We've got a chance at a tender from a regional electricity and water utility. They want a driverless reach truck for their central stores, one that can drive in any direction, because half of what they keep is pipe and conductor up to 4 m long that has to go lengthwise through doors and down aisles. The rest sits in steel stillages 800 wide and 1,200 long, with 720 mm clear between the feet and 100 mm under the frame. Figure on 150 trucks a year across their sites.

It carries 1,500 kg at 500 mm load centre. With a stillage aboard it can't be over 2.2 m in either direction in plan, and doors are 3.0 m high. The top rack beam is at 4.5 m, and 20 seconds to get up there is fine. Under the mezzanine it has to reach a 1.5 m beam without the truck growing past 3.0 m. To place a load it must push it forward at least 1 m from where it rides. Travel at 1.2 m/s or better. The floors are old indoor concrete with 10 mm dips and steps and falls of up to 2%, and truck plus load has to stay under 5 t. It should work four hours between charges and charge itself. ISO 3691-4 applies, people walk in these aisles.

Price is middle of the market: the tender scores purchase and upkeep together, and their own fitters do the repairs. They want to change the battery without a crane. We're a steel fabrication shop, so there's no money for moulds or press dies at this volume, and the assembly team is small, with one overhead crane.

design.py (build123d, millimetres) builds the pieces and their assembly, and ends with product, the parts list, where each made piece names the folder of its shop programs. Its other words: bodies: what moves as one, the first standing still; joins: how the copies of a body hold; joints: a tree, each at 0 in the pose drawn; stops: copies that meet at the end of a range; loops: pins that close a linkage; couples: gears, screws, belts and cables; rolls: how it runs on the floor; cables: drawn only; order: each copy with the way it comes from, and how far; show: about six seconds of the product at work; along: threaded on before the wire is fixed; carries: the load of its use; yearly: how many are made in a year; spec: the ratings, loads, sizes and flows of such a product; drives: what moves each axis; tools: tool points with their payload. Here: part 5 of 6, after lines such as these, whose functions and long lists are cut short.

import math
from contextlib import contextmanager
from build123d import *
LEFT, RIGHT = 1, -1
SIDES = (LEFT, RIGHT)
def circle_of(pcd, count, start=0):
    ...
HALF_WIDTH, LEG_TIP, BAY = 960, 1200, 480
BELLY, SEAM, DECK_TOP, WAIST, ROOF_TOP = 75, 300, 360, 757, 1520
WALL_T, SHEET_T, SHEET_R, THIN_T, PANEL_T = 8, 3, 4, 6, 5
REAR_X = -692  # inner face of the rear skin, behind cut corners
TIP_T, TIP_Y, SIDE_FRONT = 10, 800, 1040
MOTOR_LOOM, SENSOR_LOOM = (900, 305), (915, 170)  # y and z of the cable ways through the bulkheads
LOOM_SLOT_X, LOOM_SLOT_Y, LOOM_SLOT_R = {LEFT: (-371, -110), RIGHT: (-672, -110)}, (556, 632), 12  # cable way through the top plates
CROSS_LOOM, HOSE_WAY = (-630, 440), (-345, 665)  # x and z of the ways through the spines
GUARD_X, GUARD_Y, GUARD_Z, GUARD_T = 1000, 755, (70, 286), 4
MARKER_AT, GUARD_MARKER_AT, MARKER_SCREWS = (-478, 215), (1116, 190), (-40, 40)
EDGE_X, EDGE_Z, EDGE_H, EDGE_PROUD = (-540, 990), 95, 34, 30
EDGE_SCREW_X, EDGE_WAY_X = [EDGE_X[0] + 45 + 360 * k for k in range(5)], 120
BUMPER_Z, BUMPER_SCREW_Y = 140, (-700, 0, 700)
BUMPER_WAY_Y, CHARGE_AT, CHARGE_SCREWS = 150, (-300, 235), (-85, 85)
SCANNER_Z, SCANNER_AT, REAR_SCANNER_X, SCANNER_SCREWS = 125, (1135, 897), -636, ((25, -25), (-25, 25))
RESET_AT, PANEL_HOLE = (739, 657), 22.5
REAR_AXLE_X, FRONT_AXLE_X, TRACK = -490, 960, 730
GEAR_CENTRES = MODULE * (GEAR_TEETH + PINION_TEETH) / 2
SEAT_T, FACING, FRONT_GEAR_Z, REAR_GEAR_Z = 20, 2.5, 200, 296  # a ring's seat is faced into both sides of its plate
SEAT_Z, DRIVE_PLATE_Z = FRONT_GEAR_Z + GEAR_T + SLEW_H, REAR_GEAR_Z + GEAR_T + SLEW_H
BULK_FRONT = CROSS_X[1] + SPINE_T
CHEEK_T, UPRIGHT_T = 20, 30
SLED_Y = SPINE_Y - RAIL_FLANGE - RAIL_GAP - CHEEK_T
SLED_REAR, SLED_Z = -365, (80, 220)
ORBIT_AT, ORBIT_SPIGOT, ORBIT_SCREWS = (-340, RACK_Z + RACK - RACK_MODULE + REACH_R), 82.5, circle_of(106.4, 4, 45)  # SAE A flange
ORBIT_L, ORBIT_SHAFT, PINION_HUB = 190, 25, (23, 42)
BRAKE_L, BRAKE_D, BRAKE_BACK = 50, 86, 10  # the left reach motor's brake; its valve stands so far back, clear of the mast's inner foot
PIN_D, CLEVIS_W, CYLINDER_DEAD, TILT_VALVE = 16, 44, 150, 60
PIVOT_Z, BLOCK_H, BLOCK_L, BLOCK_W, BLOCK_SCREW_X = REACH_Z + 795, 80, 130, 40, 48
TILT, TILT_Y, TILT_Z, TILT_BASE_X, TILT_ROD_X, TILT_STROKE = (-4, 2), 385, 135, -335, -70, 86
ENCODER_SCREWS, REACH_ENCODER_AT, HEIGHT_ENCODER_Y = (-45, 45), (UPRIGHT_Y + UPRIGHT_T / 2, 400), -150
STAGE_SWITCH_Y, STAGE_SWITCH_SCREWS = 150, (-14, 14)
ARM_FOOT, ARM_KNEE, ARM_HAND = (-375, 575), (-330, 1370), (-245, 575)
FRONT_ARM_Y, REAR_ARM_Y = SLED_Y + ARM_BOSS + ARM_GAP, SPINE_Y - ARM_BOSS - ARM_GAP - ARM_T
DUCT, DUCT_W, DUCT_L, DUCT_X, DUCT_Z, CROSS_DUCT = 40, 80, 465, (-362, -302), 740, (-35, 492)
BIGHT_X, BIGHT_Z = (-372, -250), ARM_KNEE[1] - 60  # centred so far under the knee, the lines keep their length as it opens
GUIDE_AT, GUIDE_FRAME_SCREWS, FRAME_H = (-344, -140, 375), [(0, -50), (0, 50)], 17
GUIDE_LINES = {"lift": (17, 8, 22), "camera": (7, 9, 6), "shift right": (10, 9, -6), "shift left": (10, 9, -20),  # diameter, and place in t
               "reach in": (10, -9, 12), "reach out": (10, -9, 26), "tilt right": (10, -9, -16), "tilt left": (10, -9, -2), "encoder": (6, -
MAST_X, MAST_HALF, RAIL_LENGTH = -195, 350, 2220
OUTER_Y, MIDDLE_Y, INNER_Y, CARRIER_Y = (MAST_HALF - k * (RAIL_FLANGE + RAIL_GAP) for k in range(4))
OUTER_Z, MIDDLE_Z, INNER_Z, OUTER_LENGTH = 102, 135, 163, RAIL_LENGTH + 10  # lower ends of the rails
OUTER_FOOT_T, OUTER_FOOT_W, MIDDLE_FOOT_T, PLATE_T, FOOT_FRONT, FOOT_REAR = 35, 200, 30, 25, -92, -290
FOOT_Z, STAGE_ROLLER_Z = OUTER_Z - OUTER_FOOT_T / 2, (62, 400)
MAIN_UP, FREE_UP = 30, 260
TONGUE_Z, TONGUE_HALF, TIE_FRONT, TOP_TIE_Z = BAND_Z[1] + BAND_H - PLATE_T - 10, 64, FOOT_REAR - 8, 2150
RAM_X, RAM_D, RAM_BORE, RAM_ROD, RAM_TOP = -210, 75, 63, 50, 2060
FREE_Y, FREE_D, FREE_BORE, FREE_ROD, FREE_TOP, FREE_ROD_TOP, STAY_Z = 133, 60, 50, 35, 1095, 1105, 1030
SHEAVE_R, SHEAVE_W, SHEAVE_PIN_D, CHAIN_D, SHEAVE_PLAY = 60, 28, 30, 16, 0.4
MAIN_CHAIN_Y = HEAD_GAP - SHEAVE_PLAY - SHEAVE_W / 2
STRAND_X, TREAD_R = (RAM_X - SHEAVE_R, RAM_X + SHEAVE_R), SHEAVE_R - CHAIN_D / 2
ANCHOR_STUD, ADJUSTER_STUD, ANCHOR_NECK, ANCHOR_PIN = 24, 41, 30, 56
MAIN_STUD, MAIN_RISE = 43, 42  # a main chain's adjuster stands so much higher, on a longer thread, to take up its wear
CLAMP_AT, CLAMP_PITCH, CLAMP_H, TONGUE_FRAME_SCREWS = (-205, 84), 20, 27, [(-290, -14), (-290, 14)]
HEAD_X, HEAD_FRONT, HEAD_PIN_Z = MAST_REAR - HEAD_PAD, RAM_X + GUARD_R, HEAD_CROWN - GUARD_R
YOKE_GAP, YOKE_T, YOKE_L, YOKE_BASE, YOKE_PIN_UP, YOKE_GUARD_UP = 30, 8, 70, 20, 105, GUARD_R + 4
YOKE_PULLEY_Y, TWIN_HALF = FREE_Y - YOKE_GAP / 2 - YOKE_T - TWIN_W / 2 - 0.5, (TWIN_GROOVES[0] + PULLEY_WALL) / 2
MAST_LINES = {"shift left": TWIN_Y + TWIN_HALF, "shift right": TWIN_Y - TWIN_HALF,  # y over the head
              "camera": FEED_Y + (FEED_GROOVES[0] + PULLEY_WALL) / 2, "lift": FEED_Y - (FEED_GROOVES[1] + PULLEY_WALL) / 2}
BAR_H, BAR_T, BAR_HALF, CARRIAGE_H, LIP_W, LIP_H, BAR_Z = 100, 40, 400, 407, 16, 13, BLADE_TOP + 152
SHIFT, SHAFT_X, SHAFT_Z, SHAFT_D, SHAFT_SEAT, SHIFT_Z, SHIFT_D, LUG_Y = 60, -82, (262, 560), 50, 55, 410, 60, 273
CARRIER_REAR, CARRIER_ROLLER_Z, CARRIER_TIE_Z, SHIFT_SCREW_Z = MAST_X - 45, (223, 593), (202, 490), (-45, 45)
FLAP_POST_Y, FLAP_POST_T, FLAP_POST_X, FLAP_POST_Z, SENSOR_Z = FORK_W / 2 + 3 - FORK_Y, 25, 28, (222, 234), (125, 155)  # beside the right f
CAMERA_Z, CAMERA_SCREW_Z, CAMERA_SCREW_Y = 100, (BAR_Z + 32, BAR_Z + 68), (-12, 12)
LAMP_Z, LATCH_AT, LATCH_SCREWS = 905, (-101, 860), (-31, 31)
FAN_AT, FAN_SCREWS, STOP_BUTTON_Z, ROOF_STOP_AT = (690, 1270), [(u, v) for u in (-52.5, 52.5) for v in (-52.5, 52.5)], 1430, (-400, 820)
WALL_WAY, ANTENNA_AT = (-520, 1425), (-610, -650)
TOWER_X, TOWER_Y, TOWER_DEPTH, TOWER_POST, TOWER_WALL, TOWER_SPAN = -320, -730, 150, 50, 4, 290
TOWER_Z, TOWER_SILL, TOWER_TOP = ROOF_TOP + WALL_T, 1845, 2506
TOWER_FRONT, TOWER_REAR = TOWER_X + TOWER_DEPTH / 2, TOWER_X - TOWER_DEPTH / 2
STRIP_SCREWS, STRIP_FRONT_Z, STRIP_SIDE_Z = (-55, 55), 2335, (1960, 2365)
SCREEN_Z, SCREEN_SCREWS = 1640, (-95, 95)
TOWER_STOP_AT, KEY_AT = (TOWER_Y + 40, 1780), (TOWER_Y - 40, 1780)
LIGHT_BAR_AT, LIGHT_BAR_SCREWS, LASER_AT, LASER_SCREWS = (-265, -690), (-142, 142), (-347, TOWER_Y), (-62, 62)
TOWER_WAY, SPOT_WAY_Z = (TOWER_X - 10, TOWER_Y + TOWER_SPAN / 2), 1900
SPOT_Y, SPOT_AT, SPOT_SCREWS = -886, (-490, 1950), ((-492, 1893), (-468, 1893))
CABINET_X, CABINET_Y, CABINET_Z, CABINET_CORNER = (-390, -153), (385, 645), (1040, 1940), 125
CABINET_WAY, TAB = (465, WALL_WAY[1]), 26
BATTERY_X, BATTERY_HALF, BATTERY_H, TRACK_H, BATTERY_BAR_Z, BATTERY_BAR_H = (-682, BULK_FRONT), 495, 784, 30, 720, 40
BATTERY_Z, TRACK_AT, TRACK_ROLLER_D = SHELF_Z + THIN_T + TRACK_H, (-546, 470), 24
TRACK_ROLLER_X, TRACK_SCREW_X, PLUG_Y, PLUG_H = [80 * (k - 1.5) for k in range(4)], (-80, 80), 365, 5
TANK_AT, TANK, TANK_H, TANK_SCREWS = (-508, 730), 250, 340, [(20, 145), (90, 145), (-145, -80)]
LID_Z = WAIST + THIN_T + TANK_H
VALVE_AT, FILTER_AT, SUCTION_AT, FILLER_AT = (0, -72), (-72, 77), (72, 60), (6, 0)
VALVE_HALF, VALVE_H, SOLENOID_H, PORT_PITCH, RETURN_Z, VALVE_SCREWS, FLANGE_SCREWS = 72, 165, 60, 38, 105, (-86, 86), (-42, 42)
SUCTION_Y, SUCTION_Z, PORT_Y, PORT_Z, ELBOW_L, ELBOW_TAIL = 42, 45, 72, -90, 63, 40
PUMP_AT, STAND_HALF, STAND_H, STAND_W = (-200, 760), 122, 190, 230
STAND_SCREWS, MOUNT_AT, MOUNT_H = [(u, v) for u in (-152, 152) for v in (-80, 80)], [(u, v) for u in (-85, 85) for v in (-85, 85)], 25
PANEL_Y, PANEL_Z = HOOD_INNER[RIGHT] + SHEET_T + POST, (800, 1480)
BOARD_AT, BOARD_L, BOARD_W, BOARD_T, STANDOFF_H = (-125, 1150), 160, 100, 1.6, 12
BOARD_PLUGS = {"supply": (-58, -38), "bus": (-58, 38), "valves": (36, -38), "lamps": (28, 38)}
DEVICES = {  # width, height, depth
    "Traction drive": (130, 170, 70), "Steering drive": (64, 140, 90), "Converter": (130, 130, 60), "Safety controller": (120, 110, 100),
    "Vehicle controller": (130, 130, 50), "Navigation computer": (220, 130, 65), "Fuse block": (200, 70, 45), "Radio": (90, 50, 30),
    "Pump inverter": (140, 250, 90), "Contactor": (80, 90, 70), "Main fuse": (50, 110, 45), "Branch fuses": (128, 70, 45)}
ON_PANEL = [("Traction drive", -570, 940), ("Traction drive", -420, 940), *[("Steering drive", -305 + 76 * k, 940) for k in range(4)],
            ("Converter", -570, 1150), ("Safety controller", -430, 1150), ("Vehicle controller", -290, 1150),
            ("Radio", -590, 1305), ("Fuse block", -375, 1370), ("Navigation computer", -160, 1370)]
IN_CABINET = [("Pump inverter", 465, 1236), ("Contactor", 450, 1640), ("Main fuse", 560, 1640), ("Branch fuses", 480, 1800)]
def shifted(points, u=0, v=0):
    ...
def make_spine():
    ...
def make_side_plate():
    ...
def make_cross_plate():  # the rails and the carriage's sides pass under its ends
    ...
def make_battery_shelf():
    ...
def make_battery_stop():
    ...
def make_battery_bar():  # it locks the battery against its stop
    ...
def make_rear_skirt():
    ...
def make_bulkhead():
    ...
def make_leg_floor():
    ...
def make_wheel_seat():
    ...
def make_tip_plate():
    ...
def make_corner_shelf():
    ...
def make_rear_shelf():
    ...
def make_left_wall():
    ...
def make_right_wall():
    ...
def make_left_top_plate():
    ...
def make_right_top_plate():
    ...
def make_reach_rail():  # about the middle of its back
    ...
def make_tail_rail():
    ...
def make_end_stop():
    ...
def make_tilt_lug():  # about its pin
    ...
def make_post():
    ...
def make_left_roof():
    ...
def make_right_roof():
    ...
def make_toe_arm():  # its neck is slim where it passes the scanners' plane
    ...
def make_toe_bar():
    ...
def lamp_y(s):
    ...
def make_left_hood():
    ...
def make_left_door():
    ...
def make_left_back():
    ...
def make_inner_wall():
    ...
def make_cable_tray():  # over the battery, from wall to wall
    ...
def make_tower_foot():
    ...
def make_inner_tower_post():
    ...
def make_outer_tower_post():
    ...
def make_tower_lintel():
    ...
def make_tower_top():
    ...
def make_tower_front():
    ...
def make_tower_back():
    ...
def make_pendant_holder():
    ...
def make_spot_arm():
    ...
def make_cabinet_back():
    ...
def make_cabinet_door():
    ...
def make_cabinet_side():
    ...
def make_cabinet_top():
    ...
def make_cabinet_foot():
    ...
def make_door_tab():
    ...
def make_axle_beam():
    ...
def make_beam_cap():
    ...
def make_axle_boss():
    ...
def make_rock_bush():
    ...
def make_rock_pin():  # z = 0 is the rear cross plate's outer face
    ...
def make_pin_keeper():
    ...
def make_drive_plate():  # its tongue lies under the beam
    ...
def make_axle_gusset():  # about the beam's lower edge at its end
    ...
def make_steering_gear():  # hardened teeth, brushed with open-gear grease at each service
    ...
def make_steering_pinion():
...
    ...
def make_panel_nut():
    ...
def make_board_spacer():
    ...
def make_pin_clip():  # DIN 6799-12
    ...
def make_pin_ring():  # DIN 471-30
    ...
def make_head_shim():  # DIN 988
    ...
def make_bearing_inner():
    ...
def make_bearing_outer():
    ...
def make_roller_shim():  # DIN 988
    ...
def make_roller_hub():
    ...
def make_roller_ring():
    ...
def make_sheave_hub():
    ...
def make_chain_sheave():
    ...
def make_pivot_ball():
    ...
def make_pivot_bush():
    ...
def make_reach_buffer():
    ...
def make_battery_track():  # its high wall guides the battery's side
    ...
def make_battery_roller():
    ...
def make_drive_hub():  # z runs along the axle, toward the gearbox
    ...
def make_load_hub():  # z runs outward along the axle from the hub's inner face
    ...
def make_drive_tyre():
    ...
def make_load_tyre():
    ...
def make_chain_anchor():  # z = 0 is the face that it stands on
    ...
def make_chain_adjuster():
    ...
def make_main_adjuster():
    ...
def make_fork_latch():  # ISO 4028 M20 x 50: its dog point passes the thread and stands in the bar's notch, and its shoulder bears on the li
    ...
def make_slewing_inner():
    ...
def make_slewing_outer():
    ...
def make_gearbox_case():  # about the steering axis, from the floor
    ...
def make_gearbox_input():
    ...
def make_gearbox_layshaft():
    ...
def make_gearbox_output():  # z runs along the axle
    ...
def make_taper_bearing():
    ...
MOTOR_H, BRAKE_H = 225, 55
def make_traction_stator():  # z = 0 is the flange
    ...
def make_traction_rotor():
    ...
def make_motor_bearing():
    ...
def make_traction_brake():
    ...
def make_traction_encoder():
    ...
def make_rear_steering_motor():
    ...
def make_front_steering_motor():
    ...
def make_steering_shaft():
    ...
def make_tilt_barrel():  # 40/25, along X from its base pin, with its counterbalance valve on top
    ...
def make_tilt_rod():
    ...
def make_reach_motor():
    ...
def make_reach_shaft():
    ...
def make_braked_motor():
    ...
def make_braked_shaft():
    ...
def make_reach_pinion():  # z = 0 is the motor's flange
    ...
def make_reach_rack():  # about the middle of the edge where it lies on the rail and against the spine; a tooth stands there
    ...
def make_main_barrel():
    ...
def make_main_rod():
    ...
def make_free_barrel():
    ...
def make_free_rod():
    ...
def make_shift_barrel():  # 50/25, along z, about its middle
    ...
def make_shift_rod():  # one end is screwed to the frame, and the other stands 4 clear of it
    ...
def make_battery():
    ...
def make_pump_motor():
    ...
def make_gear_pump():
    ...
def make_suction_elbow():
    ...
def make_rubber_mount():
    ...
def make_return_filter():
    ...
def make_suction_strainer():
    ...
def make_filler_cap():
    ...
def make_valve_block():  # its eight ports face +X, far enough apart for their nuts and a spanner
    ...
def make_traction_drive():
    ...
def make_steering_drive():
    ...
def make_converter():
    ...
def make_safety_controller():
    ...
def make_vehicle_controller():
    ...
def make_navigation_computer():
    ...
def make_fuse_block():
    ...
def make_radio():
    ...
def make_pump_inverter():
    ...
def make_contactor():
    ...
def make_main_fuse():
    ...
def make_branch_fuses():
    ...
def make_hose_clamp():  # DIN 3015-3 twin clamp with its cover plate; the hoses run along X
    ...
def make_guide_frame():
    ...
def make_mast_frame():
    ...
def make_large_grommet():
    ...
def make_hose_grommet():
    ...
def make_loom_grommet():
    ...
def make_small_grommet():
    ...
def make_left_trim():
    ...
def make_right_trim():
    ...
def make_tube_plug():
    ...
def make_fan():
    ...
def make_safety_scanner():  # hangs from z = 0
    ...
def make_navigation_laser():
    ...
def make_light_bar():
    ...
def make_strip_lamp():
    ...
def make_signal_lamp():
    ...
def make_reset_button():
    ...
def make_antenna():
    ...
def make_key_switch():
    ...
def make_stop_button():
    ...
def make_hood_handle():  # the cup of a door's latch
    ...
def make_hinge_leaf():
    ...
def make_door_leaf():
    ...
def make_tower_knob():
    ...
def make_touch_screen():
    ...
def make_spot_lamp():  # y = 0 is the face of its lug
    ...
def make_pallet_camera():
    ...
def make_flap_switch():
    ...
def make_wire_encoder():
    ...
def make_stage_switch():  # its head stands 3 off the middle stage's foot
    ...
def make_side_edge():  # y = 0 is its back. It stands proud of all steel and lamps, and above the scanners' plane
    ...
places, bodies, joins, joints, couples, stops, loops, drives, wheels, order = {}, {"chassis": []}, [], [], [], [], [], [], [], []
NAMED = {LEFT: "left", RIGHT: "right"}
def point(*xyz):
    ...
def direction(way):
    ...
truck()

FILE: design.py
# ---------------------------------------------------------------- chains, hoses and wiring
# 48 V, battery, 270 Ah: plug > main fuse 300 A > contactor > pump inverter (350 A peak), 70 mm2 each way; after the contactor, fuse 100 A and 2 x 16 mm2 to the fuse block.
# 48 V, fuse block: 2 x 63 A to the traction drives (36 A rated, 100 A peak), 4 x 20 A to the steering drives (30 A peak); 63 A and the charge relay from the charging contacts.
# 24 V, 25 A: the converter, fed ahead of the contactor through fuse 20 A and started by the key switch; through the fuse block to the controllers, radio and valve board (12 A).
# Pump motor: pump inverter, 3 x 25 mm2. Eight valve coils and the lift pressure sensor: valve board, one loom; the two lift coils are current-regulated.
# Traction motors and their brakes: traction drives, 3 x 6 + 2 x 1 mm2; their encoders: the same drives, a feedback cable each.
# Steering motors and encoders: steering drives, one hybrid cable each, 3 x 2.5 mm2 and two pairs.
# Four stop buttons in series on two channels, reset button, three scanners, three safety edges, height and reach encoders, tilt sensors, stage switch: safety controller. It drops the
#   contactor's coil and the valve block's shut-off, and along the bus cable it reads the drives' safe speed and steering angle, picks the scanners' fields by them, and stops the drives.
#   Once the middle stage has left its switch, or the mast is reached out, it holds travel to 0.15 m/s, and the drives ramp down at 0.3 m/s2 before the brakes fall in.
#   While such a mast leans forward it bars travel, and while the truck moves it bars tilting such a mast forward, and raising or reaching out one that already leans forward.
# Side-shift sensor, pallet camera, flap switch: vehicle controller; it stops lowering when the lift pressure falls under the empty carrier's, before a chain goes slack.
# Navigation laser, touch screen, radio: navigation computer. Lamps, light bar and both fans: valve board. Each of its outputs limits its own current.
# Oil, 16 litres of VG 32: tank > strainer > pump > valve block > cylinders and reach motors, and back through a steel pipe and the return filter.
# One lift hose feeds all three rams through a tee: the free lift needs 20 bar less, empty, and goes first. The mast's hoses are SAE 100R18, which bends on a radius of 51 at DN10.
cables, plugged = [], {}
RAISED = {"middle stage": MAIN_UP, "inner stage": 2 * MAIN_UP, "carrier": 2 * MAIN_UP + FREE_UP, "forks": 2 * MAIN_UP + FREE_UP,
          **{f"{side} free ram": 2 * MAIN_UP + FREE_UP / 2 for side in NAMED.values()}}
HARNESS_Y, HARNESS_X, HARNESS_Z, SLOT_Y = -720, -212, 800, sum(LOOM_SLOT_Y) / 2
WAY_PITCH, LOOM_PITCH, BEND, HOSE_FRONT, TEE_Z = 19, 14, 3.4, -127, 600
PAST_KNEE, PAST_FOOT = 8, 12  # the lines swerve so far round the heads of the arm's pins
CROSS_HOSE_Y = FREE_Y + 22  # the hose between the free rams passes outside the studs of the carrier's adjusters
TILT_LEAD_X, TILT_LEAD_Z = SLED_REAR + 4, SLED_Z[1] - 70  # the right tilt sensor's lead runs along the carriage's beam, under the hose guide


def cable(d, *path, finish="black rubber"):
    """path: corners, with the mast closed, and the name of the body that carries the corners after it. A fourth number is a corner's radius.
    Round the corners after "" it hangs free."""
    body, corners, through = "chassis", [], []
    for item in path:
        if isinstance(item, str):
            body = item
        else:
            x, y, z, *radius = item
            corners.append((body, Vector(x, y, z + RAISED.get(body, 0)), radius))
    legs = [b[1] - a[1] for a, b in zip(corners, corners[1:])]
    ways = [leg.normalized() for leg in legs]
    turns = [0, *(math.radians(a.get_angle(b)) for a, b in zip(ways, ways[1:])), 0]
    cuts = [(radius[0] if radius else BEND * d) * math.tan(turn / 2) for (_, _, radius), turn in zip(corners, turns)]
    room = [1, *(min(1, leg.length / max(cuts[k] + cuts[k + 1], 1)) for k, leg in enumerate(legs)), 1]
    for k, (body, at, radius) in enumerate(corners):
        before, after, cut = ways[max(k - 1, 0)], ways[min(k, len(ways) - 1)], cuts[k] * min(room[k:k + 2])
        middle = [(at + (after - before).normalized() * (cut * math.tan(turns[k] / 4)), (before + after).normalized())] if radius else []
        for spot, way in [(at - before * cut, before), *middle, (at + after * cut, after)]:
            if body and (not through or (spot - through[-1][1]).length > 1):
                through.append((body, spot, way))
    cables.append({"d": d, "finish": finish, "through": [[body, point(*spot), direction(tuple(way))] for body, spot, way in through]})


def beside(path, offset):
    """The path of a cable that runs beside this one."""
    path, offset, result = [Vector(p) for p in path], Vector(offset), []
    for before, at, after in zip(path[:1] + path, path, path[1:] + path[-1:]):
        if before != at and after != at:
            a, b = (at - before).normalized(), (after - at).normalized()
            offset -= a * (offset.dot(a + b) / a.dot(a + b))
            result.append(tuple(at + offset))
            offset -= b * offset.dot(b)
        else:
            result.append(tuple(at + offset))
    return result


def lane(path, k, pitch):
    """The k-th cable of a round loom along path."""
    u, v = [(0, 0), *circle_of(2 * pitch, 6), *circle_of(3.5 * pitch, 6, 30)][k]
    across = Plane(origin=(0, 0, 0), z_dir=Vector(path[1]) - Vector(path[0]))
    return beside(path, across.x_dir * u + across.y_dir * v)


def socket(name, k=0):
    """The next free socket of a unit, and the corner in front of it."""
    used = plugged[name, k] = plugged.get((name, k), -1) + 1
    if name in BOARD_PLUGS:
        (x, z), y = shifted([BOARD_PLUGS[name]], *BOARD_AT)[0], -PANEL_Y - PANEL_T - STANDOFF_H - BOARD_T - 8
        x, z = x + (used % 6 + 1) // 2 * 3.6 * (-1) ** used, z + (0, 3, -3)[used // 6]
        return [(x, y, z), (x, HARNESS_Y, z)]
    (w, h, d), (_, u, z) = DEVICES[name], [unit for unit in ON_PANEL + IN_CABINET if unit[0] == name][k]
    count = max(1, w // 32)
    u, z = u + 30 * (used % count - (count - 1) / 2) + (0, 7, -7)[used // count % 3], z + 14 - h / 2
    if any(unit[0] == name for unit in IN_CABINET):
        return [(CABINET_X[0] + d + 10, u, z), (HARNESS_X, u, z)]
    return [(u, -PANEL_Y - PANEL_T - d - 10, z), (u, HARNESS_Y, z)]


def link(d, start, end, **words):
    cable(d, *start, *end[::-1], **words)


def down(x, z):
    """From the harness through the right top plate."""
    return [(x, HARNESS_Y, HARNESS_Z), (x, -SLOT_Y, HARNESS_Z), (x, -SLOT_Y, z)]


def across(y):
    """From the harness over the battery."""
    return [(WALL_WAY[0], HARNESS_Y, WALL_WAY[1]), (WALL_WAY[0], y, WALL_WAY[1])]


def over(body, y, z, d):
    """Over a sheave or pulley, from the rear to the front."""
    r = TREAD_R + d / 2
    return [body, (RAM_X - r, y, z + r, r), (RAM_X + r, y, z + r, r)]


def chains():
    """BL534 leaf chains, with an inner link at each end: 155 pitches for the main lift, and 133 for the free lift."""
    for s in SIDES:
        y = s * MAIN_CHAIN_Y
        cable(CHAIN_D, "mast", (STRAND_X[0], y, TONGUE_Z + PLATE_T + MAIN_RISE + ANCHOR_PIN), *over("middle stage", y, HEAD_PIN_Z, CHAIN_D),
              "inner stage", (STRAND_X[1], y, INNER_Z + ANCHOR_PIN), finish="blackened steel")
        y = s * FREE_Y
        cable(CHAIN_D, "inner stage", (STRAND_X[0], y, INNER_Z + ANCHOR_PIN), *over(f"{NAMED[s]} free ram", y, FREE_ROD_TOP + YOKE_PIN_UP, CHAIN_D),
              "carrier", (STRAND_X[1], y, CARRIER_TIE_Z[0] + CHEEK_T + ANCHOR_PIN), finish="blackened steel")
    (y, z), x = REACH_ENCODER_AT, BULK_FRONT + 44
    cable(1, (x, y, z), "carriage", (MAST_X - BLOCK_L / 2 - 6, y, z), finish="steel")  # the encoders' draw wires
    x, y = FOOT_FRONT + 22, HEIGHT_ENCODER_Y
    cable(1, "mast", (x, y, FOOT_Z + 17), "carrier", (x, y, CARRIER_TIE_Z[0]), finish="steel")


def to_the_carriage(name):
    """Down through the left top plate and spine, along the cross duct, up one link of the folding arm and down the other, and through the carriage's guide."""
    (_, u, v), (x, z), (guide_x, guide_y, guide_z) = GUIDE_LINES[name], HOSE_WAY, GUIDE_AT
    cross_x, cross_z, rear_y, front_y = BULK_FRONT + DUCT / 2 - u, CROSS_DUCT[1] + v, DUCT_W / 2 - REAR_ARM_Y + v, DUCT_W / 2 - FRONT_ARM_Y + v
    (rear, front), (back, fore), top, r = (DUCT_X[0] - u, DUCT_X[1] + u), (BIGHT_X[0] - u, BIGHT_X[1] + u), DUCT_Z + DUCT_L, (BIGHT_X[1] - BIGHT_X[0]) / 2 + u
    return [(x - u, SLOT_Y - v, 900), (x - u, SLOT_Y - v, z + v), (x - u, 450 - v / 2, z + v), (cross_x, 320 - v / 2, cross_z), (cross_x, rear_y + PAST_FOOT, cross_z),
            "", (cross_x, rear_y + PAST_FOOT, ARM_FOOT[1] + 40), "rear arm", (rear, rear_y, DUCT_Z - 20), (rear, rear_y, top + 10), (back, front_y + PAST_KNEE, BIGHT_Z - 10),
            "", (back, front_y + PAST_KNEE, BIGHT_Z + r, r), (fore, front_y + PAST_KNEE, BIGHT_Z + r, r),
            "front arm", (fore, front_y + PAST_KNEE, BIGHT_Z - 10), (front, front_y, top + 10), (front, front_y, DUCT_Z - 20),
            "", (guide_x + u, front_y, ARM_HAND[1] - 40), "carriage", (guide_x + u, front_y, guide_z + v)]


def past_the_guide(name, y):
    (_, u, v), (x, _, z) = GUIDE_LINES[name], GUIDE_AT
    return [*to_the_carriage(name), (x + u, y, z + v)]


def up_the_mast(name):
    """From the guide up the rear strand, over the head, and down the inner stage in front of the chains."""
    d, y = GUIDE_LINES[name][0], MAST_LINES[name]
    r = TREAD_R + d / 2
    return [*past_the_guide(name, y), "mast", (RAM_X - r, y, TEE_Z), (RAM_X - r, y, TONGUE_Z), *over("middle stage", y, HEAD_PIN_Z, d),
            "inner stage", (RAM_X + r, y, INNER_Z + 265), (HOSE_FRONT, y, INNER_Z + 195)]


def to_the_carrier(name, s, k):
    """On through the k-th side of a clamp, over a free ram's pulley and down to the carrier."""
    d, low, clamp_y = GUIDE_LINES[name][0], INNER_Z + CLAMP_H / 2, s * (CLAMP_AT[1] + k * CLAMP_PITCH / 2)
    y, r = s * (YOKE_PULLEY_Y + k * TWIN_HALF), TREAD_R + d / 2
    return [*up_the_mast(name), (HOSE_FRONT, clamp_y, INNER_Z + 90 + 8 * k), (HOSE_FRONT, clamp_y, low), (RAM_X - r, clamp_y, low), (RAM_X - r, y, INNER_Z + 130),
            *over(f"{NAMED[s]} free ram", y, FREE_ROD_TOP + YOKE_PIN_UP, d), "carrier"]


def valve_port(name):
    """A port of the valve block, and the corner in front of it."""
    row, column = divmod(["lift", "shift right", "shift left", "reach in", "reach out", "tilt right", "tilt left", "pump"].index(name), 2)
    x, y, z = TANK_AT[0] + VALVE_AT[0] + VALVE_HALF, TANK_AT[1] + VALVE_AT[1] + (column - 0.5) * PORT_PITCH, LID_Z + TIP_T + 32 + row * PORT_PITCH
    return [(x, y, z), (x + 86 + 12 * row, y, z)]


def hoses():
    (pump_x, pump_y), lid, pump_z = PUMP_AT, LID_Z + TIP_T, WAIST + STAND_H + MOUNT_H + PORT_Z
    (suction_x, _), (filter_x, filter_y), (valve_x, valve_y) = shifted([SUCTION_AT, FILTER_AT, VALVE_AT], *TANK_AT)
    elbow_y, inlet = pump_y + PORT_Y + ELBOW_L, valve_port("pump")
    cable(32, (suction_x, elbow_y, lid + SUCTION_Z - ELBOW_TAIL), (suction_x, elbow_y, pump_z), (pump_x - ELBOW_TAIL, elbow_y, pump_z))
    cable(17, (pump_x, pump_y - PORT_Y, pump_z), (pump_x, SLOT_Y, pump_z), (pump_x, SLOT_Y, inlet[0][2]), *inlet[::-1])
    cable(22, *[(x, y, lid + RETURN_Z) for x, y in ((valve_x + 58, valve_y + 40), (valve_x + 58, filter_y), (filter_x + 33, filter_y))], finish="zinc steel")
    d, y, port, low = GUIDE_LINES["lift"][0], MAST_LINES["lift"], INNER_Z + 22, OUTER_Z + 16
    cable(d, *valve_port("lift"), *up_the_mast("lift"), (HOSE_FRONT, -98, INNER_Z + 105), (HOSE_FRONT, -98, port), (RAM_X + 24, 18 - FREE_Y, port))
    cable(d, "mast", (RAM_X - TREAD_R - d / 2, y, TEE_Z), (RAM_X - TREAD_R - d / 2, y, 340), (FOOT_REAR - 18, 0, 240), (FOOT_REAR - 18, 0, low), (RAM_X - RAM_D / 2, 0, low))
    cable(14, "inner stage", *[(RAM_X + u, s * CROSS_HOSE_Y, INNER_Z + 8) for s, way in ((RIGHT, 1), (LEFT, -1)) for u in (20, 106)[::way]])
    x, (orbit_x, orbit_z), orbit_y = GUIDE_AT[0], ORBIT_AT, SLED_Y - ORBIT_L - BRAKE_L  # the left motor's end
    for s, reach in zip(SIDES, ("reach out", "reach in")):
        shift, tilt, front = f"shift {NAMED[s]}", f"tilt {NAMED[s]}", RAM_X + TREAD_R + 5
        y, port_y, below = YOKE_PULLEY_Y + s * TWIN_HALF, s * (YOKE_PULLEY_Y + TWIN_HALF), SHAFT_Z[0] + 44  # the turn stays under the pulley at full lift
        tail = [(front, y, below), *[(SHAFT_X, y - 10, below)] * (s == RIGHT), (SHAFT_X, port_y, below), (SHAFT_X, port_y, SHIFT_Z - SHIFT_D / 2)]
        cable(10, *valve_port(shift), *to_the_carrier(shift, LEFT, s), *tail)
        line, end_x, z = past_the_guide(tilt, 120 + 7 * s), TILT_BASE_X + 32, TILT_Z + 43 + 6 * s
        cable(10, *valve_port(tilt), *line, (*line[-1][:2], z), (x, 270, z), "left tilt barrel", (x, TILT_Y - 7, z), (end_x, TILT_Y - 7, z))
        half = [(end_x, TILT_Y + 7, z), (SLED_REAR + 7, TILT_Y + 7, z), (SLED_REAR + 7, 300, z), (SLED_REAR + 7, 235, z - 76)]
        cable(10, "left tilt barrel", half[0], "carriage", *half[1:], *[(a, -b, c) for a, b, c in half[:0:-1]], "right tilt barrel", (end_x, -TILT_Y - 7, z))
        line = past_the_guide(reach, orbit_y + 20 + 10 * s)
        cable(10, *valve_port(reach), *line, (*line[-1][:2], orbit_z + 24))
        cable(10, "carriage", *[(orbit_x + 2, v, orbit_z + 13 * s) for v in (orbit_y, ORBIT_L - SLED_Y)])


def mast_wiring():
    (x, z), way_z = HOSE_WAY, WALL_WAY[1]
    to_slot = lambda unit, k, v: [*socket(unit), *lane(across(SLOT_Y + v), k, WAY_PITCH), (x + 50, SLOT_Y + v, way_z), (x + 50, SLOT_Y + v, 1060)]
    y, face, level, switch_z = TWIN_HALF - YOKE_PULLEY_Y, THIN_T + 12, SHAFT_Z[0] + 32, sum(SENSOR_Z) / 2
    cable(7, *to_slot("Vehicle controller", 6, -8), *to_the_carrier("camera", RIGHT, -1), (RAM_X + TREAD_R + 3.5, y, level), (SHAFT_X + 12, y, level),
          (-BAR_T - 6, y, level + 30), (-BAR_T / 2, y, level + 56), (-BAR_T / 2, y, level + 90), "", *[(-BAR_T / 2, v, RAISED["carrier"] + level + 180, 60) for v in (y, 34)],  # an arch for the side shift
          "forks", (-BAR_T / 2, 34, level + 90), (-BAR_T / 2, 34, level + 60), (face, 34, level + 22), (face, 34, CAMERA_Z + 17))
    cable(5, "carrier", (SHAFT_X - 25, y, level), (SHAFT_X - 25, y - 60, level), (SHAFT_X, y - 60, level + 45), (SHAFT_X, y - 60, SHIFT_Z - SHIFT_D / 2))
    cable(4, "forks", (face, -45, CAMERA_Z), (face, -110, CAMERA_Z), (face, -160, switch_z), (FLAP_POST_X + 4, -190, switch_z), (FLAP_POST_X + 4, FLAP_POST_Y + FLAP_POST_T, switch_z))
    line, front, switch, top = past_the_guide("encoder", 60), FOOT_FRONT + 44, FOOT_FRONT + 18, TILT_Z + TILT_VALVE
    cable(6, *to_slot("Safety controller", 7, 8), *line, (*line[-1][:2], 230), (FOOT_REAR - 30, 60, 130), "mast", (FOOT_REAR - 8, 130, FOOT_Z), (FOOT_REAR - 8, OUTER_Y + 16, FOOT_Z),
          (front, OUTER_Y + 16, FOOT_Z), (front, STAGE_SWITCH_Y, FOOT_Z), (switch, STAGE_SWITCH_Y, FOOT_Z))
    cable(6, "mast", (switch, STAGE_SWITCH_Y, FOOT_Z + 9), (front, STAGE_SWITCH_Y, FOOT_Z + 9), (front, -40, FOOT_Z), (switch + 4, -90, FOOT_Z), (switch + 4, HEIGHT_ENCODER_Y + 34, FOOT_Z))
    above, plug_x = top + 27, TILT_BASE_X + 45
    leads = {LEFT: [(TILT_BASE_X, 60, above)], RIGHT: [(TILT_LEAD_X, 40, TILT_LEAD_Z), (TILT_LEAD_X, -200, TILT_LEAD_Z), (TILT_BASE_X, -260, above)]}
    for s, lead in leads.items():
        cable(5, "carriage", (*line[-1][:2], 260), *lead, (TILT_BASE_X, s * TILT_Y, above), f"{NAMED[s]} tilt barrel", (plug_x, s * TILT_Y, above), (plug_x, s * TILT_Y, top))
    y, top = REACH_ENCODER_AT[0] + 23, REACH_ENCODER_AT[1] + 17
    cable(6, *to_slot("Safety controller", 12, 20), (x + 28, SLOT_Y + 20, 900), (x + 28, SLOT_Y + 20, z - 24), (x + 28, BAY, z - 24), (BULK_FRONT + 30, y, top + 100), (BULK_FRONT + 30, y, top))


def power_wiring():
    (way_y, way_z), (rear, front), post_z = CABINET_WAY, BATTERY_X, BATTERY_Z + BATTERY_H + PLUG_H
    to_cabinet = [*across(way_y), (HARNESS_X, way_y, way_z)]
    for u, k, name, finish in ((68, 5, "Main fuse", "red rubber"), (-68, 6, "Pump inverter", "black rubber")):
        (_, y, z), end = lane(to_cabinet, k, WAY_PITCH)[1:]
        x = (rear + front) / 2 + u
        cable(14, (x, PLUG_Y, post_z), (x, PLUG_Y, z), (CABINET_X[0] - 25, y, z), end, *socket(name)[::-1], finish=finish)
    link(14, socket("Main fuse"), socket("Contactor"), finish="red rubber")
    link(14, socket("Contactor"), socket("Pump inverter"), finish="red rubber")
    link(9, socket("Contactor"), socket("Branch fuses"), finish="red rubber")
    link(5, socket("Main fuse"), socket("Branch fuses"), finish="red rubber")
    link(9, socket("Pump inverter"), socket("Branch fuses"))
    for k, (d, start, end) in enumerate(((16, "Fuse block", "Branch fuses"), (7, "Converter", "Branch fuses"), (5, "Safety controller", "Contactor"), (6, "Vehicle controller", "Pump inverter"))):
        cable(d, *socket(start), *lane(to_cabinet, k + 1, WAY_PITCH), *socket(end)[::-1])
    x, y = PUMP_AT[0], PUMP_AT[1] - 110
    cable(22, *socket("Pump inverter"), *to_cabinet[:0:-1], across(y)[1], (x, y, way_z), (x, y, WAIST + STAND_H + MOUNT_H + 235), finish="orange rubber")
    valves = lane(across(TANK_AT[1] + VALVE_AT[1] + 21), 5, WAY_PITCH)
    cable(12, *socket("valves"), *valves, (valves[-1][0], valves[-1][1], LID_Z + TIP_T + VALVE_H + SOLENOID_H - 10))
    valves = lane(across(TANK_AT[1] + VALVE_AT[1] - 21), 11, WAY_PITCH)
    cable(5, *socket("Safety controller"), *valves, (valves[-1][0], valves[-1][1], LID_Z + TIP_T + VALVE_H + SOLENOID_H - 10), finish="yellow rubber")
    link(4, socket("Radio"), [(*ANTENNA_AT, ROOF_TOP - 34), (*ANTENNA_AT, 1440)])
    drive_units = [("Traction drive", k) for k in range(2)] + [("Steering drive", k) for k in range(4)]
    for unit, before in zip(drive_units, [("Safety controller", 0), *drive_units]):
        link(12 if unit[0] == "Traction drive" else 8, socket("Fuse block"), socket(*unit), finish="red rubber")
        link(6, socket(*before), socket(*unit), finish="purple rubber")
    for name in ("Converter", "Safety controller", "Vehicle controller", "Navigation computer", "Radio", "supply"):
        link(8 if name == "Converter" else 5, socket("Fuse block"), socket(name))
    for start, end in (("Vehicle controller", "Safety controller"), ("Vehicle controller", "Navigation computer"), ("Vehicle controller", "bus"), ("Navigation computer", "Radio")):
        link(6, socket(start), socket(end), finish="green rubber")


def chassis_wiring():
    (x, z), top = CROSS_LOOM, DRIVE_PLATE_Z + SEAT_T
    to_left = [*down(x, z), (x, SLOT_Y, z), (x, SLOT_Y, 560), (-200, SLOT_Y, 560)]
    for k, s in enumerate(SIDES):
        plug_z, encoder_z, plug_y = top + 140, top + MOTOR_H + BRAKE_H + 22, TRACK + 76
        behind = lambda j, height: lane(to_left[:3] + [(x, 640, z)], j, LOOM_PITCH) if s == LEFT else lane(down(x, height), j + 11, LOOM_PITCH)
        cable(14, *socket("Traction drive", k), *behind(0, plug_z), (x, s * 780, plug_z), "axle", (REAR_AXLE_X - 75, s * (plug_y + 60), plug_z),
              (REAR_AXLE_X, s * (plug_y + 60), plug_z), (REAR_AXLE_X, s * plug_y, plug_z), finish="orange rubber")
        cable(8, *socket("Traction drive", k), *behind(1, encoder_z), (x, s * 700, encoder_z), "axle", (REAR_AXLE_X - 70, s * plug_y, encoder_z),
              (REAR_AXLE_X, s * plug_y, encoder_z), (REAR_AXLE_X, s * (TRACK + 42), encoder_z), finish="green rubber")
        ahead = lambda j: lane(to_left if s == LEFT else down(-200, 560), j, LOOM_PITCH)
        in_leg = lambda y, height, j, end: lane([(-110, s * y, height), (end, s * y, height)], j, 8)
        plug_x, plug_z = REAR_AXLE_X + GEAR_CENTRES + 44, top + 194
        cable(10, *socket("Steering drive", k), *ahead(2), "axle", (plug_x + 70, s * TRACK, plug_z), (plug_x, s * TRACK, plug_z), finish="orange rubber")
        plug_x, plug_y, plug_z = FRONT_AXLE_X + GEAR_CENTRES - 44, s * (TRACK + 130), SEAT_Z + SEAT_T + 43
        cable(10, *socket("Steering drive", k + 2), *ahead(3), *in_leg(*MOTOR_LOOM, 0, 900), (plug_x - 60, plug_y, plug_z), (plug_x, plug_y, plug_z), finish="orange rubber")
        scanner_x, scanner_y = SCANNER_AT
        cable(7, *socket("Safety controller"), *ahead(4), *in_leg(*SENSOR_LOOM, 0, 1050), (scanner_x, s * scanner_y, SENSOR_LOOM[1]), (scanner_x, s * scanner_y, SCANNER_Z + 16))
        cable(5, *socket("Safety controller"), *ahead(5), *in_leg(*SENSOR_LOOM, 2, 60), (EDGE_WAY_X, s * SENSOR_LOOM[0], SENSOR_LOOM[1]), (EDGE_WAY_X, s * SENSOR_LOOM[0], EDGE_Z),
              (EDGE_WAY_X, s * HALF_WIDTH, EDGE_Z))
        lamp_x, lamp_z = GUARD_MARKER_AT
        cable(4, *socket("lamps"), *ahead(6), *in_leg(*SENSOR_LOOM, 4, 1000), (lamp_x, s * 925, lamp_z), (lamp_x, s * (HALF_WIDTH + GUARD_T), lamp_z))
        lamp_x, lamp_z = MARKER_AT
        cable(4, *socket("lamps"), *ahead(7), (-230, s * 930, lamp_z), (lamp_x, s * 930, lamp_z), (lamp_x, s * HALF_WIDTH, lamp_z))
    cable(7, *socket("Safety controller"), *lane([*down(x, z), (x, -90, z)], 8, LOOM_PITCH), (REAR_SCANNER_X, 0, 330), (REAR_SCANNER_X, 0, SCANNER_Z + 16))
    cable(5, *socket("Safety controller"), *lane([*down(x, z), (x, BUMPER_WAY_Y, z), (x, BUMPER_WAY_Y, 330)], 9, LOOM_PITCH), (x, BUMPER_WAY_Y, BUMPER_Z), (REAR_X - WALL_T, BUMPER_WAY_Y, BUMPER_Z))
    cable(12, *socket("Fuse block"), *lane([*down(x, z), (x, CHARGE_AT[0], z), (x, CHARGE_AT[0], 330)], 10, LOOM_PITCH), (x, *CHARGE_AT), (REAR_X - WALL_T, *CHARGE_AT), finish="red rubber")
    cable(4, *socket("Safety controller"), *down(-140, RESET_AT[1]), (-90, -RESET_AT[0], RESET_AT[1]), (-34, -RESET_AT[0], RESET_AT[1]))

def housing_wiring():
    (fan_y, fan_z), barrel_x, z = FAN_AT, REAR_X - SHEET_T + 34, STOP_BUTTON_Z
    for s in SIDES:
        there = lambda k: lane(across(625), k, WAY_PITCH) if s == LEFT else []
        cable(4, *socket("lamps"), *there(8), *[(-58, 625, WALL_WAY[1])] * (s == LEFT), (-58, s * lamp_y(s), LAMP_Z), (-34, s * lamp_y(s), LAMP_Z))
        cable(4, *socket("lamps"), *there(9), (REAR_X + 22, s * (fan_y - 45), fan_z + 110), (REAR_X + 22, s * (fan_y - 45), fan_z + 60))
    rear_stop = lambda s, v: [(barrel_x, s * fan_y, z + v), (barrel_x + 50, s * fan_y, z + v)]
    tower_stop = lambda v: [(TOWER_REAR + 31, TOWER_STOP_AT[0] + v, TOWER_STOP_AT[1]), (TOWER_X - 12, TOWER_STOP_AT[0] + v, TOWER_STOP_AT[1]), (TOWER_X - 24, TOWER_Y + v, ROOF_TOP + 20), (TOWER_X - 24, TOWER_Y + v, 1470)]
    link(6, socket("Safety controller"), tower_stop(4), finish="yellow rubber")
    link(5, socket("Converter"), [(TOWER_REAR + 31, *KEY_AT), (TOWER_X - 12, *KEY_AT), (TOWER_X - 20, TOWER_Y - 14, ROOF_TOP + 20), (TOWER_X - 20, TOWER_Y - 14, 1470)])
    link(6, tower_stop(-4), rear_stop(RIGHT, 4), finish="yellow rubber")
    link(6, rear_stop(RIGHT, -4) + lane(across(fan_y), 10, WAY_PITCH), rear_stop(LEFT, -4), finish="yellow rubber")
    link(6, rear_stop(LEFT, 4), [(*ROOF_STOP_AT, ROOF_TOP - 34), (*ROOF_STOP_AT, z)], finish="yellow rubber")


def tower_wiring():
    outer, (way_x, inner), top = TOWER_Y - TOWER_SPAN / 2, TOWER_WAY, TOWER_TOP + WALL_T
    up_post = lambda s, k, end=4: lane([(TOWER_X + 8, TOWER_Y + 14 * s, 1470), (TOWER_X + 8, TOWER_Y + 14 * s, SCREEN_Z - 70), (TOWER_X, TOWER_Y + 60 * s, SCREEN_Z),
                                        (TOWER_X, TOWER_Y + s * TOWER_SPAN / 2, SCREEN_Z), (TOWER_X, TOWER_Y + s * TOWER_SPAN / 2, TOWER_SILL)][:end + 1], k, 7)
    cable(6, *socket("Navigation computer"), *up_post(RIGHT, 0, 2), (TOWER_X, outer - TOWER_POST / 2, SCREEN_Z))
    for s, y in ((LEFT, inner), (RIGHT, outer)):
        cable(4, *socket("lamps"), *up_post(s, 1), (TOWER_X + 10, y, STRIP_FRONT_Z), (TOWER_FRONT, y, STRIP_FRONT_Z))
    for k, z in enumerate(STRIP_SIDE_Z):
        cable(4, *socket("lamps"), *up_post(RIGHT, k + 2), (TOWER_X, outer + 8 * k, z), (TOWER_X, outer - TOWER_POST / 2, z))
    cable(4, *socket("lamps"), *up_post(RIGHT, 4), (TOWER_X - 10, outer, SPOT_WAY_Z), (TOWER_REAR - 25, outer, SPOT_WAY_Z), (TOWER_REAR - 35, SPOT_Y, SPOT_AT[1]), (SPOT_AT[0] + 32, SPOT_Y, SPOT_AT[1]))
    cable(7, *socket("Navigation computer"), *up_post(LEFT, 0), (way_x - 4, inner, top + 30), (LASER_AT[0], LASER_AT[1] + 50, top + 30))
    cable(5, *socket("lamps"), *up_post(LEFT, 3), (way_x + 4, inner, top + 20), (LIGHT_BAR_AT[0] - 30, inner, top + 20))


for loom in (chains, hoses, mast_wiring, power_wiring, chassis_wiring, housing_wiring, tower_wiring):
    loom()


def copies(name, piece):
    return [at * piece for at in places[name]]


if __name__ == "__main__":
    assembly = Compound(children=[
        *copies("Cross plate", make_cross_plate()),  # Cross plate
        *copies("Spine", make_spine()),  # Spine
        *copies("Rear shelf", make_rear_shelf()),  # Rear shelf
        *copies("Rear skirt", make_rear_skirt()),  # Rear skirt
        *copies("Battery shelf", make_battery_shelf()),  # Battery shelf
        *copies("Battery stop", make_battery_stop()),  # Battery stop
        *copies("Hose duct", make_hose_duct()),  # Hose duct
        *copies("Duct mouth", make_duct_mouth()),  # Duct mouth
        *copies("Arm boss", make_arm_boss()),  # Arm boss
        *copies("Reach rail", make_reach_rail()),  # Reach rail
        *copies("Bulkhead", make_bulkhead()),  # Bulkhead
        *copies("Leg floor", make_leg_floor()),  # Leg floor
        *copies("Wheel seat", make_wheel_seat()),  # Wheel seat
        *copies("Side plate", make_side_plate()),  # Side plate
        *copies("Tip plate", make_tip_plate()),  # Tip plate
        *copies("Corner shelf", make_corner_shelf()),  # Corner shelf
        *copies("Left wall", make_left_wall()),  # Left wall
        *copies("Left top plate", make_left_top_plate()),  # Left top plate
        *copies("Post", make_post()),  # Post
        *copies("Left roof", make_left_roof()),  # Left roof
        *copies("Toe arm", make_toe_arm()),  # Toe arm
        *copies("Toe bar", make_toe_bar()),  # Toe bar
        *copies("Right wall", make_right_wall()),  # Right wall
        *copies("Right top plate", make_right_top_plate()),  # Right top plate
        *copies("Right roof", make_right_roof()),  # Right roof
        *copies("Loom grommet", make_loom_grommet()),  # Loom grommet
        *copies("Large grommet", make_large_grommet()),  # Large grommet
        *copies("Hose grommet", make_hose_grommet()),  # Hose grommet
        *copies("Left trim", make_left_trim()),  # Left trim
        *copies("Right trim", make_right_trim()),  # Right trim
        *copies("Stop button", make_stop_button()),  # Stop button
        *copies("Panel nut", make_panel_nut()),  # Panel nut
        *copies("Reset button", make_reset_button()),  # Reset button
        *copies("Safety scanner", make_safety_scanner()),  # Safety scanner
        *copies("Cap screw M5x14", make_cap_screw(5, 14)),  # Cap screw M5x14
        *copies("Axle beam", make_axle_beam()),  # Axle beam
        *copies("Axle boss", make_axle_boss()),  # Axle boss
        *copies("Drive plate", make_drive_plate()),  # Drive plate
        *copies("Beam cap", make_beam_cap()),  # Beam cap
        *copies("Axle gusset", make_axle_gusset()),  # Axle gusset
        *copies("Rock bush", make_rock_bush()),  # Rock bush
        *copies("Gearbox case", make_gearbox_case()),  # Gearbox case
        *copies("Gearbox input", make_gearbox_input()),  # Gearbox input
        *copies("Gearbox layshaft", make_gearbox_layshaft()),  # Gearbox layshaft
        *copies("Gearbox output", make_gearbox_output()),  # Gearbox output
        *copies("Taper bearing", make_taper_bearing()),  # Taper bearing
        *copies("Drive tyre", make_drive_tyre()),  # Drive tyre
        *copies("Drive hub", make_drive_hub()),  # Drive hub
        *copies("Cap screw M12x30", make_cap_screw(12, 30)),  # Cap screw M12x30
        *copies("Steering gear", make_steering_gear()),  # Steering gear
        *copies("Slewing inner", make_slewing_inner()),  # Slewing inner
        *copies("Slewing outer", make_slewing_outer()),  # Slewing outer
        *copies("Cap screw M10x50", make_cap_screw(10, 50)),  # Cap screw M10x50
        *copies("Cap screw M10x40", make_cap_screw(10, 40)),  # Cap screw M10x40
        *copies("Rear steering motor", make_rear_steering_motor()),  # Rear steering motor
        *copies("Steering shaft", make_steering_shaft()),  # Steering shaft
        *copies("Steering pinion", make_steering_pinion()),  # Steering pinion
        *copies("Pinion washer", make_pinion_washer()),  # Pinion washer
        *copies("Cap screw M6x16", make_cap_screw(6, 16)),  # Cap screw M6x16
        *copies("Cap screw M6x25", make_cap_screw(6, 25)),  # Cap screw M6x25
        *copies("Traction stator", make_traction_stator()),  # Traction stator
        *copies("Traction rotor", make_traction_rotor()),  # Traction rotor
        *copies("Motor bearing", make_motor_bearing()),  # Motor bearing
        *copies("Traction brake", make_traction_brake()),  # Traction brake
        *copies("Traction encoder", make_traction_encoder()),  # Traction encoder
        *copies("Cap screw M8x30", make_cap_screw(8, 30)),  # Cap screw M8x30
        *copies("Rock pin", make_rock_pin()),  # Rock pin
        *copies("Pin keeper", make_pin_keeper()),  # Pin keeper
        *copies("Cap screw M8x20", make_cap_screw(8, 20)),  # Cap screw M8x20
        *copies("Turntable", make_turntable()),  # Turntable
        *copies("Wheel web", make_wheel_web()),  # Wheel web
        *copies("Load axle", make_load_axle()),  # Load axle
        *copies("Load hub", make_load_hub()),  # Load hub
        *copies("Load tyre", make_load_tyre()),  # Load tyre
        *copies("Bearing outer", make_bearing_outer()),  # Bearing outer
        *copies("Bearing inner", make_bearing_inner()),  # Bearing inner
        *copies("Bearing spacer", make_bearing_spacer()),  # Bearing spacer
        *copies("Axle washer", make_axle_washer()),  # Axle washer
        *copies("Cap screw M10x20", make_cap_screw(10, 20)),  # Cap screw M10x20
        *copies("Front steering motor", make_front_steering_motor()),  # Front steering motor
        *copies("Side edge", make_side_edge()),  # Side edge
        *copies("Cap screw M6x14", make_cap_screw(6, 14)),  # Cap screw M6x14
        *copies("Inner wall", make_inner_wall()),  # Inner wall
        *copies("Button screw M6x10", make_button_screw(6, 10)),  # Button screw M6x10
        *copies("Tank shell", make_tank_shell()),  # Tank shell
        *copies("Tank base", make_tank_base()),  # Tank base
        *copies("Tank lid", make_tank_lid()),  # Tank lid
        *copies("Return filter", make_return_filter()),  # Return filter
        *copies("Suction strainer", make_suction_strainer()),  # Suction strainer
        *copies("Filler cap", make_filler_cap()),  # Filler cap
        *copies("Valve block", make_valve_block()),  # Valve block
        *copies("Hex screw M8x16", make_hex_screw(8, 16)),  # Hex screw M8x16
        *copies("Suction elbow", make_suction_elbow()),  # Suction elbow
        *copies("Pump stand", make_pump_stand()),  # Pump stand
        *copies("Rubber mount", make_rubber_mount()),  # Rubber mount
        *copies("Pump motor", make_pump_motor()),  # Pump motor
        *copies("Gear pump", make_gear_pump()),  # Gear pump
        *copies("Cap screw M8x25", make_cap_screw(8, 25)),  # Cap screw M8x25
        *copies("Cap screw M8x16", make_cap_screw(8, 16)),  # Cap screw M8x16
        *copies("Control panel", make_control_panel()),  # Control panel
        *copies("Traction drive", make_traction_drive()),  # Traction drive
        *copies("Button screw M5x8", make_button_screw(5, 8)),  # Button screw M5x8
        *copies("Steering drive", make_steering_drive()),  # Steering drive
        *copies("Converter", make_converter()),  # Converter
        *copies("Safety controller", make_safety_controller()),  # Safety controller
        *copies("Vehicle controller", make_vehicle_controller()),  # Vehicle controller
        *copies("Radio", make_radio()),  # Radio
        *copies("Fuse block", make_fuse_block()),  # Fuse block
        *copies("Navigation computer", make_navigation_computer()),  # Navigation computer
        *copies("Board spacer", make_board_spacer()),  # Board spacer
        *copies("Valve board", make_valve_board()),  # Valve board
        *copies("Cap screw M3x6", make_cap_screw(3, 6)),  # Cap screw M3x6
        *copies("Button screw M6x12", make_button_screw(6, 12)),  # Button screw M6x12
        *copies("Battery track", make_battery_track()),  # Battery track
        *copies("Battery roller", make_battery_roller()),  # Battery roller
        *copies("Cap screw M6x10", make_cap_screw(6, 10)),  # Cap screw M6x10
        *copies("Cable tray", make_cable_tray()),  # Cable tray
        *copies("Battery", make_battery()),  # Battery
        *copies("Battery bar", make_battery_bar()),  # Battery bar
        *copies("Flat screw M8x25", make_flat_screw(8, 25)),  # Flat screw M8x25
        *copies("Tail rail", make_tail_rail()),  # Tail rail
        *copies("Flat screw M12x30", make_flat_screw(12, 30)),  # Flat screw M12x30
        *copies("Reach rack", make_reach_rack()),  # Reach rack
        *copies("Cap screw M8x35", make_cap_screw(8, 35)),  # Cap screw M8x35
        *copies("Reach buffer", make_reach_buffer()),  # Reach buffer
        *copies("Wire encoder", make_wire_encoder()),  # Wire encoder
        *copies("Carriage beam", make_carriage_beam()),  # Carriage beam
        *copies("Hose guide", make_hose_guide()),  # Hose guide
        *copies("Tilt lug", make_tilt_lug()),  # Tilt lug
        *copies("Upright", make_upright()),  # Upright
        *copies("Pivot seat", make_pivot_seat()),  # Pivot seat
        *copies("Carriage side", make_carriage_side()),  # Carriage side
        *copies("Roller pin", make_roller_pin()),  # Roller pin
        *copies("Roller hub", make_roller_hub()),  # Roller hub
        *copies("Roller ring", make_roller_ring()),  # Roller ring
        *copies("Roller shim", make_roller_shim()),  # Roller shim
        *copies("Thrust pad", make_thrust_pad()),  # Thrust pad
        *copies("Guide frame", make_guide_frame()),  # Guide frame
        *copies("Cap screw M5x25", make_cap_screw(5, 25)),  # Cap screw M5x25
        *copies("Tilt barrel", make_tilt_barrel()),  # Tilt barrel
        *copies("Tilt rod", make_tilt_rod()),  # Tilt rod
        *copies("Clevis pin", make_clevis_pin()),  # Clevis pin
        *copies("Pin clip", make_pin_clip()),  # Pin clip
        *copies("Front arm", make_front_arm()),  # Front arm
        *copies("Arm bush", make_arm_bush()),  # Arm bush
        *copies("Arm pin", make_arm_pin()),  # Arm pin
        *copies("Rear arm", make_rear_arm()),  # Rear arm
        *copies("End stop", make_end_stop()),  # End stop
        *copies("Flat screw M10x30", make_flat_screw(10, 30)),  # Flat screw M10x30
        *copies("Braked motor", make_braked_motor()),  # Braked motor
        *copies("Braked shaft", make_braked_shaft()),  # Braked shaft
        *copies("Reach motor", make_reach_motor()),  # Reach motor
        *copies("Reach shaft", make_reach_shaft()),  # Reach shaft
        *copies("Reach pinion", make_reach_pinion()),  # Reach pinion
        *copies("Set screw M6x10", make_set_screw(6, 10)),  # Set screw M6x10
        *copies("Cap screw M10x30", make_cap_screw(10, 30)),  # Cap screw M10x30
        *copies("Outer foot", make_outer_foot()),  # Outer foot
        *copies("Outer rail", make_outer_rail()),  # Outer rail
        *copies("Chain tie", make_chain_tie()),  # Chain tie
        *copies("Mast band", make_mast_band()),  # Mast band
        *copies("Top tie", make_top_tie()),  # Top tie
        *copies("Trunnion", make_trunnion()),  # Trunnion
        *copies("Lifting eye", make_lifting_eye()),  # Lifting eye
        *copies("Tilt packer", make_tilt_packer()),  # Tilt packer
        *copies("Tilt arm", make_tilt_arm()),  # Tilt arm
        *copies("Main barrel", make_main_barrel()),  # Main barrel
        *copies("Main rod", make_main_rod()),  # Main rod
        *copies("Flat screw M12x50", make_flat_screw(12, 50)),  # Flat screw M12x50
        *copies("Main adjuster", make_main_adjuster()),  # Main adjuster
        *copies("Chain adjuster", make_chain_adjuster()),  # Chain adjuster
        *copies("Lock nut", make_lock_nut()),  # Lock nut
        *copies("Anchor nut", make_anchor_nut()),  # Anchor nut
        *copies("Mast frame", make_mast_frame()),  # Mast frame
        *copies("Stage switch", make_stage_switch()),  # Stage switch
        *copies("Middle foot", make_middle_foot()),  # Middle foot
        *copies("Stage rail", make_stage_rail()),  # Stage rail
        *copies("Head pad", make_head_pad()),  # Head pad
        *copies("Inner foot", make_inner_foot()),  # Inner foot
        *copies("Inner tie", make_inner_tie()),  # Inner tie
        *copies("Ram stay", make_ram_stay()),  # Ram stay
        *copies("Chain anchor", make_chain_anchor()),  # Chain anchor
        *copies("Free barrel", make_free_barrel()),  # Free barrel
        *copies("Free rod", make_free_rod()),  # Free rod
        *copies("Flat screw M12x40", make_flat_screw(12, 40)),  # Flat screw M12x40
        *copies("Hose clamp", make_hose_clamp()),  # Hose clamp
        *copies("Cap screw M6x40", make_cap_screw(6, 40)),  # Cap screw M6x40
        *copies("Anchor plate", make_anchor_plate()),  # Anchor plate
        *copies("Carrier side", make_carrier_side()),  # Carrier side
        *copies("Carrier tie", make_carrier_tie()),  # Carrier tie
        *copies("Shift bush", make_shift_bush()),  # Shift bush
        *copies("Shift barrel", make_shift_barrel()),  # Shift barrel
        *copies("Shift rod", make_shift_rod()),  # Shift rod
        *copies("Yoke base", make_yoke_base()),  # Yoke base
        *copies("Yoke cheek", make_yoke_cheek()),  # Yoke cheek
        *copies("Cap screw M12x40", make_cap_screw(12, 40)),  # Cap screw M12x40
        *copies("Sheave hub", make_sheave_hub()),  # Sheave hub
        *copies("Chain sheave", make_chain_sheave()),  # Chain sheave
        *copies("Hose pulley", make_hose_pulley()),  # Hose pulley
        *copies("Yoke pin", make_yoke_pin()),  # Yoke pin
        *copies("Pin ring", make_pin_ring()),  # Pin ring
        *copies("Head shim", make_head_shim()),  # Head shim
        *copies("Hex screw M8x65", make_hex_screw(8, 65)),  # Hex screw M8x65
        *copies("Rail cap", make_rail_cap()),  # Rail cap
        *copies("Head beam", make_head_beam()),  # Head beam
        *copies("Head cheek", make_head_cheek()),  # Head cheek
        *copies("Ram saddle", make_ram_saddle()),  # Ram saddle
        *copies("Cap screw M12x45", make_cap_screw(12, 45)),  # Cap screw M12x45
        *copies("Feed pulley", make_feed_pulley()),  # Feed pulley
        *copies("Head pin", make_head_pin()),  # Head pin
        *copies("Head cover", make_head_cover()),  # Head cover
        *copies("Button screw M5x12", make_button_screw(5, 12)),  # Button screw M5x12
        *copies("Upper bar", make_upper_bar()),  # Upper bar
        *copies("Frame lug", make_frame_lug()),  # Frame lug
        *copies("Lower bar", make_lower_bar()),  # Lower bar
        *copies("Shift shaft", make_shift_shaft()),  # Shift shaft
        *copies("Shaft washer", make_shaft_washer()),  # Shaft washer
        *copies("Fork", make_fork()),  # Fork
        *copies("Fork latch", make_fork_latch()),  # Fork latch
        *copies("Flap post", make_flap_post()),  # Flap post
        *copies("Flap switch", make_flap_switch()),  # Flap switch
        *copies("Cap screw M4x12", make_cap_screw(4, 12)),  # Cap screw M4x12
        *copies("Pallet flap", make_pallet_flap()),  # Pallet flap
        *copies("Backrest", make_backrest()),  # Backrest
        *copies("Backrest rod", make_backrest_rod()),  # Backrest rod
        *copies("Flat screw M10x25", make_flat_screw(10, 25)),  # Flat screw M10x25
        *copies("Camera arm", make_camera_arm()),  # Camera arm
        *copies("Pallet camera", make_pallet_camera()),  # Pallet camera
        *copies("Cap screw M4x16", make_cap_screw(4, 16)),  # Cap screw M4x16
        *copies("Pivot block", make_pivot_block()),  # Pivot block
        *copies("Pivot bush", make_pivot_bush()),  # Pivot bush
        *copies("Pivot ball", make_pivot_ball()),  # Pivot ball
        *copies("Cap screw M16x100", make_cap_screw(16, 100)),  # Cap screw M16x100
        *copies("Cabinet foot", make_cabinet_foot()),  # Cabinet foot
        *copies("Cabinet back", make_cabinet_back()),  # Cabinet back
        *copies("Cabinet side", make_cabinet_side()),  # Cabinet side
        *copies("Cabinet top", make_cabinet_top()),  # Cabinet top
        *copies("Door tab", make_door_tab()),  # Door tab
        *copies("Pump inverter", make_pump_inverter()),  # Pump inverter
        *copies("Contactor", make_contactor()),  # Contactor
        *copies("Main fuse", make_main_fuse()),  # Main fuse
        *copies("Branch fuses", make_branch_fuses()),  # Branch fuses
        *copies("Cabinet door", make_cabinet_door()),  # Cabinet door
        *copies("Tower foot", make_tower_foot()),  # Tower foot
        *copies("Inner tower post", make_inner_tower_post()),  # Inner tower post
        *copies("Outer tower post", make_outer_tower_post()),  # Outer tower post
        *copies("Tower front", make_tower_front()),  # Tower front
        *copies("Tower lintel", make_tower_lintel()),  # Tower lintel
        *copies("Tower top", make_tower_top()),  # Tower top
        *copies("Spot arm", make_spot_arm()),  # Spot arm
        *copies("Small grommet", make_small_grommet()),  # Small grommet
        *copies("Tower back", make_tower_back()),  # Tower back
        *copies("Pendant holder", make_pendant_holder()),  # Pendant holder
        *copies("Tube plug", make_tube_plug()),  # Tube plug
        *copies("Key switch", make_key_switch()),  # Key switch
        *copies("Button screw M4x8", make_button_screw(4, 8)),  # Button screw M4x8
        *copies("Strip lamp", make_strip_lamp()),  # Strip lamp
        *copies("Cap screw M4x10", make_cap_screw(4, 10)),  # Cap screw M4x10
        *copies("Tower knob", make_tower_knob()),  # Tower knob
        *copies("Touch screen", make_touch_screen()),  # Touch screen
        *copies("Spot lamp", make_spot_lamp()),  # Spot lamp
        *copies("Cap screw M5x10", make_cap_screw(5, 10)),  # Cap screw M5x10
        *copies("Navigation laser", make_navigation_laser()),  # Navigation laser
        *copies("Cap screw M5x12", make_cap_screw(5, 12)),  # Cap screw M5x12
        *copies("Light bar", make_light_bar()),  # Light bar
        *copies("Antenna", make_antenna()),  # Antenna
        *copies("Left hood", make_left_hood()),  # Left hood
        *copies("Signal lamp", make_signal_lamp()),  # Signal lamp
        *copies("Left back", make_left_back()),  # Left back
        *copies("Fan", make_fan()),  # Fan
        *copies("Button screw M4x12", make_button_screw(4, 12)),  # Button screw M4x12
        *copies("Left door", make_left_door()),  # Left door
        *copies("Door leaf", make_door_leaf()),  # Door leaf
        *copies("Hinge leaf", make_hinge_leaf()),  # Hinge leaf
        *copies("Hood handle", make_hood_handle()),  # Hood handle
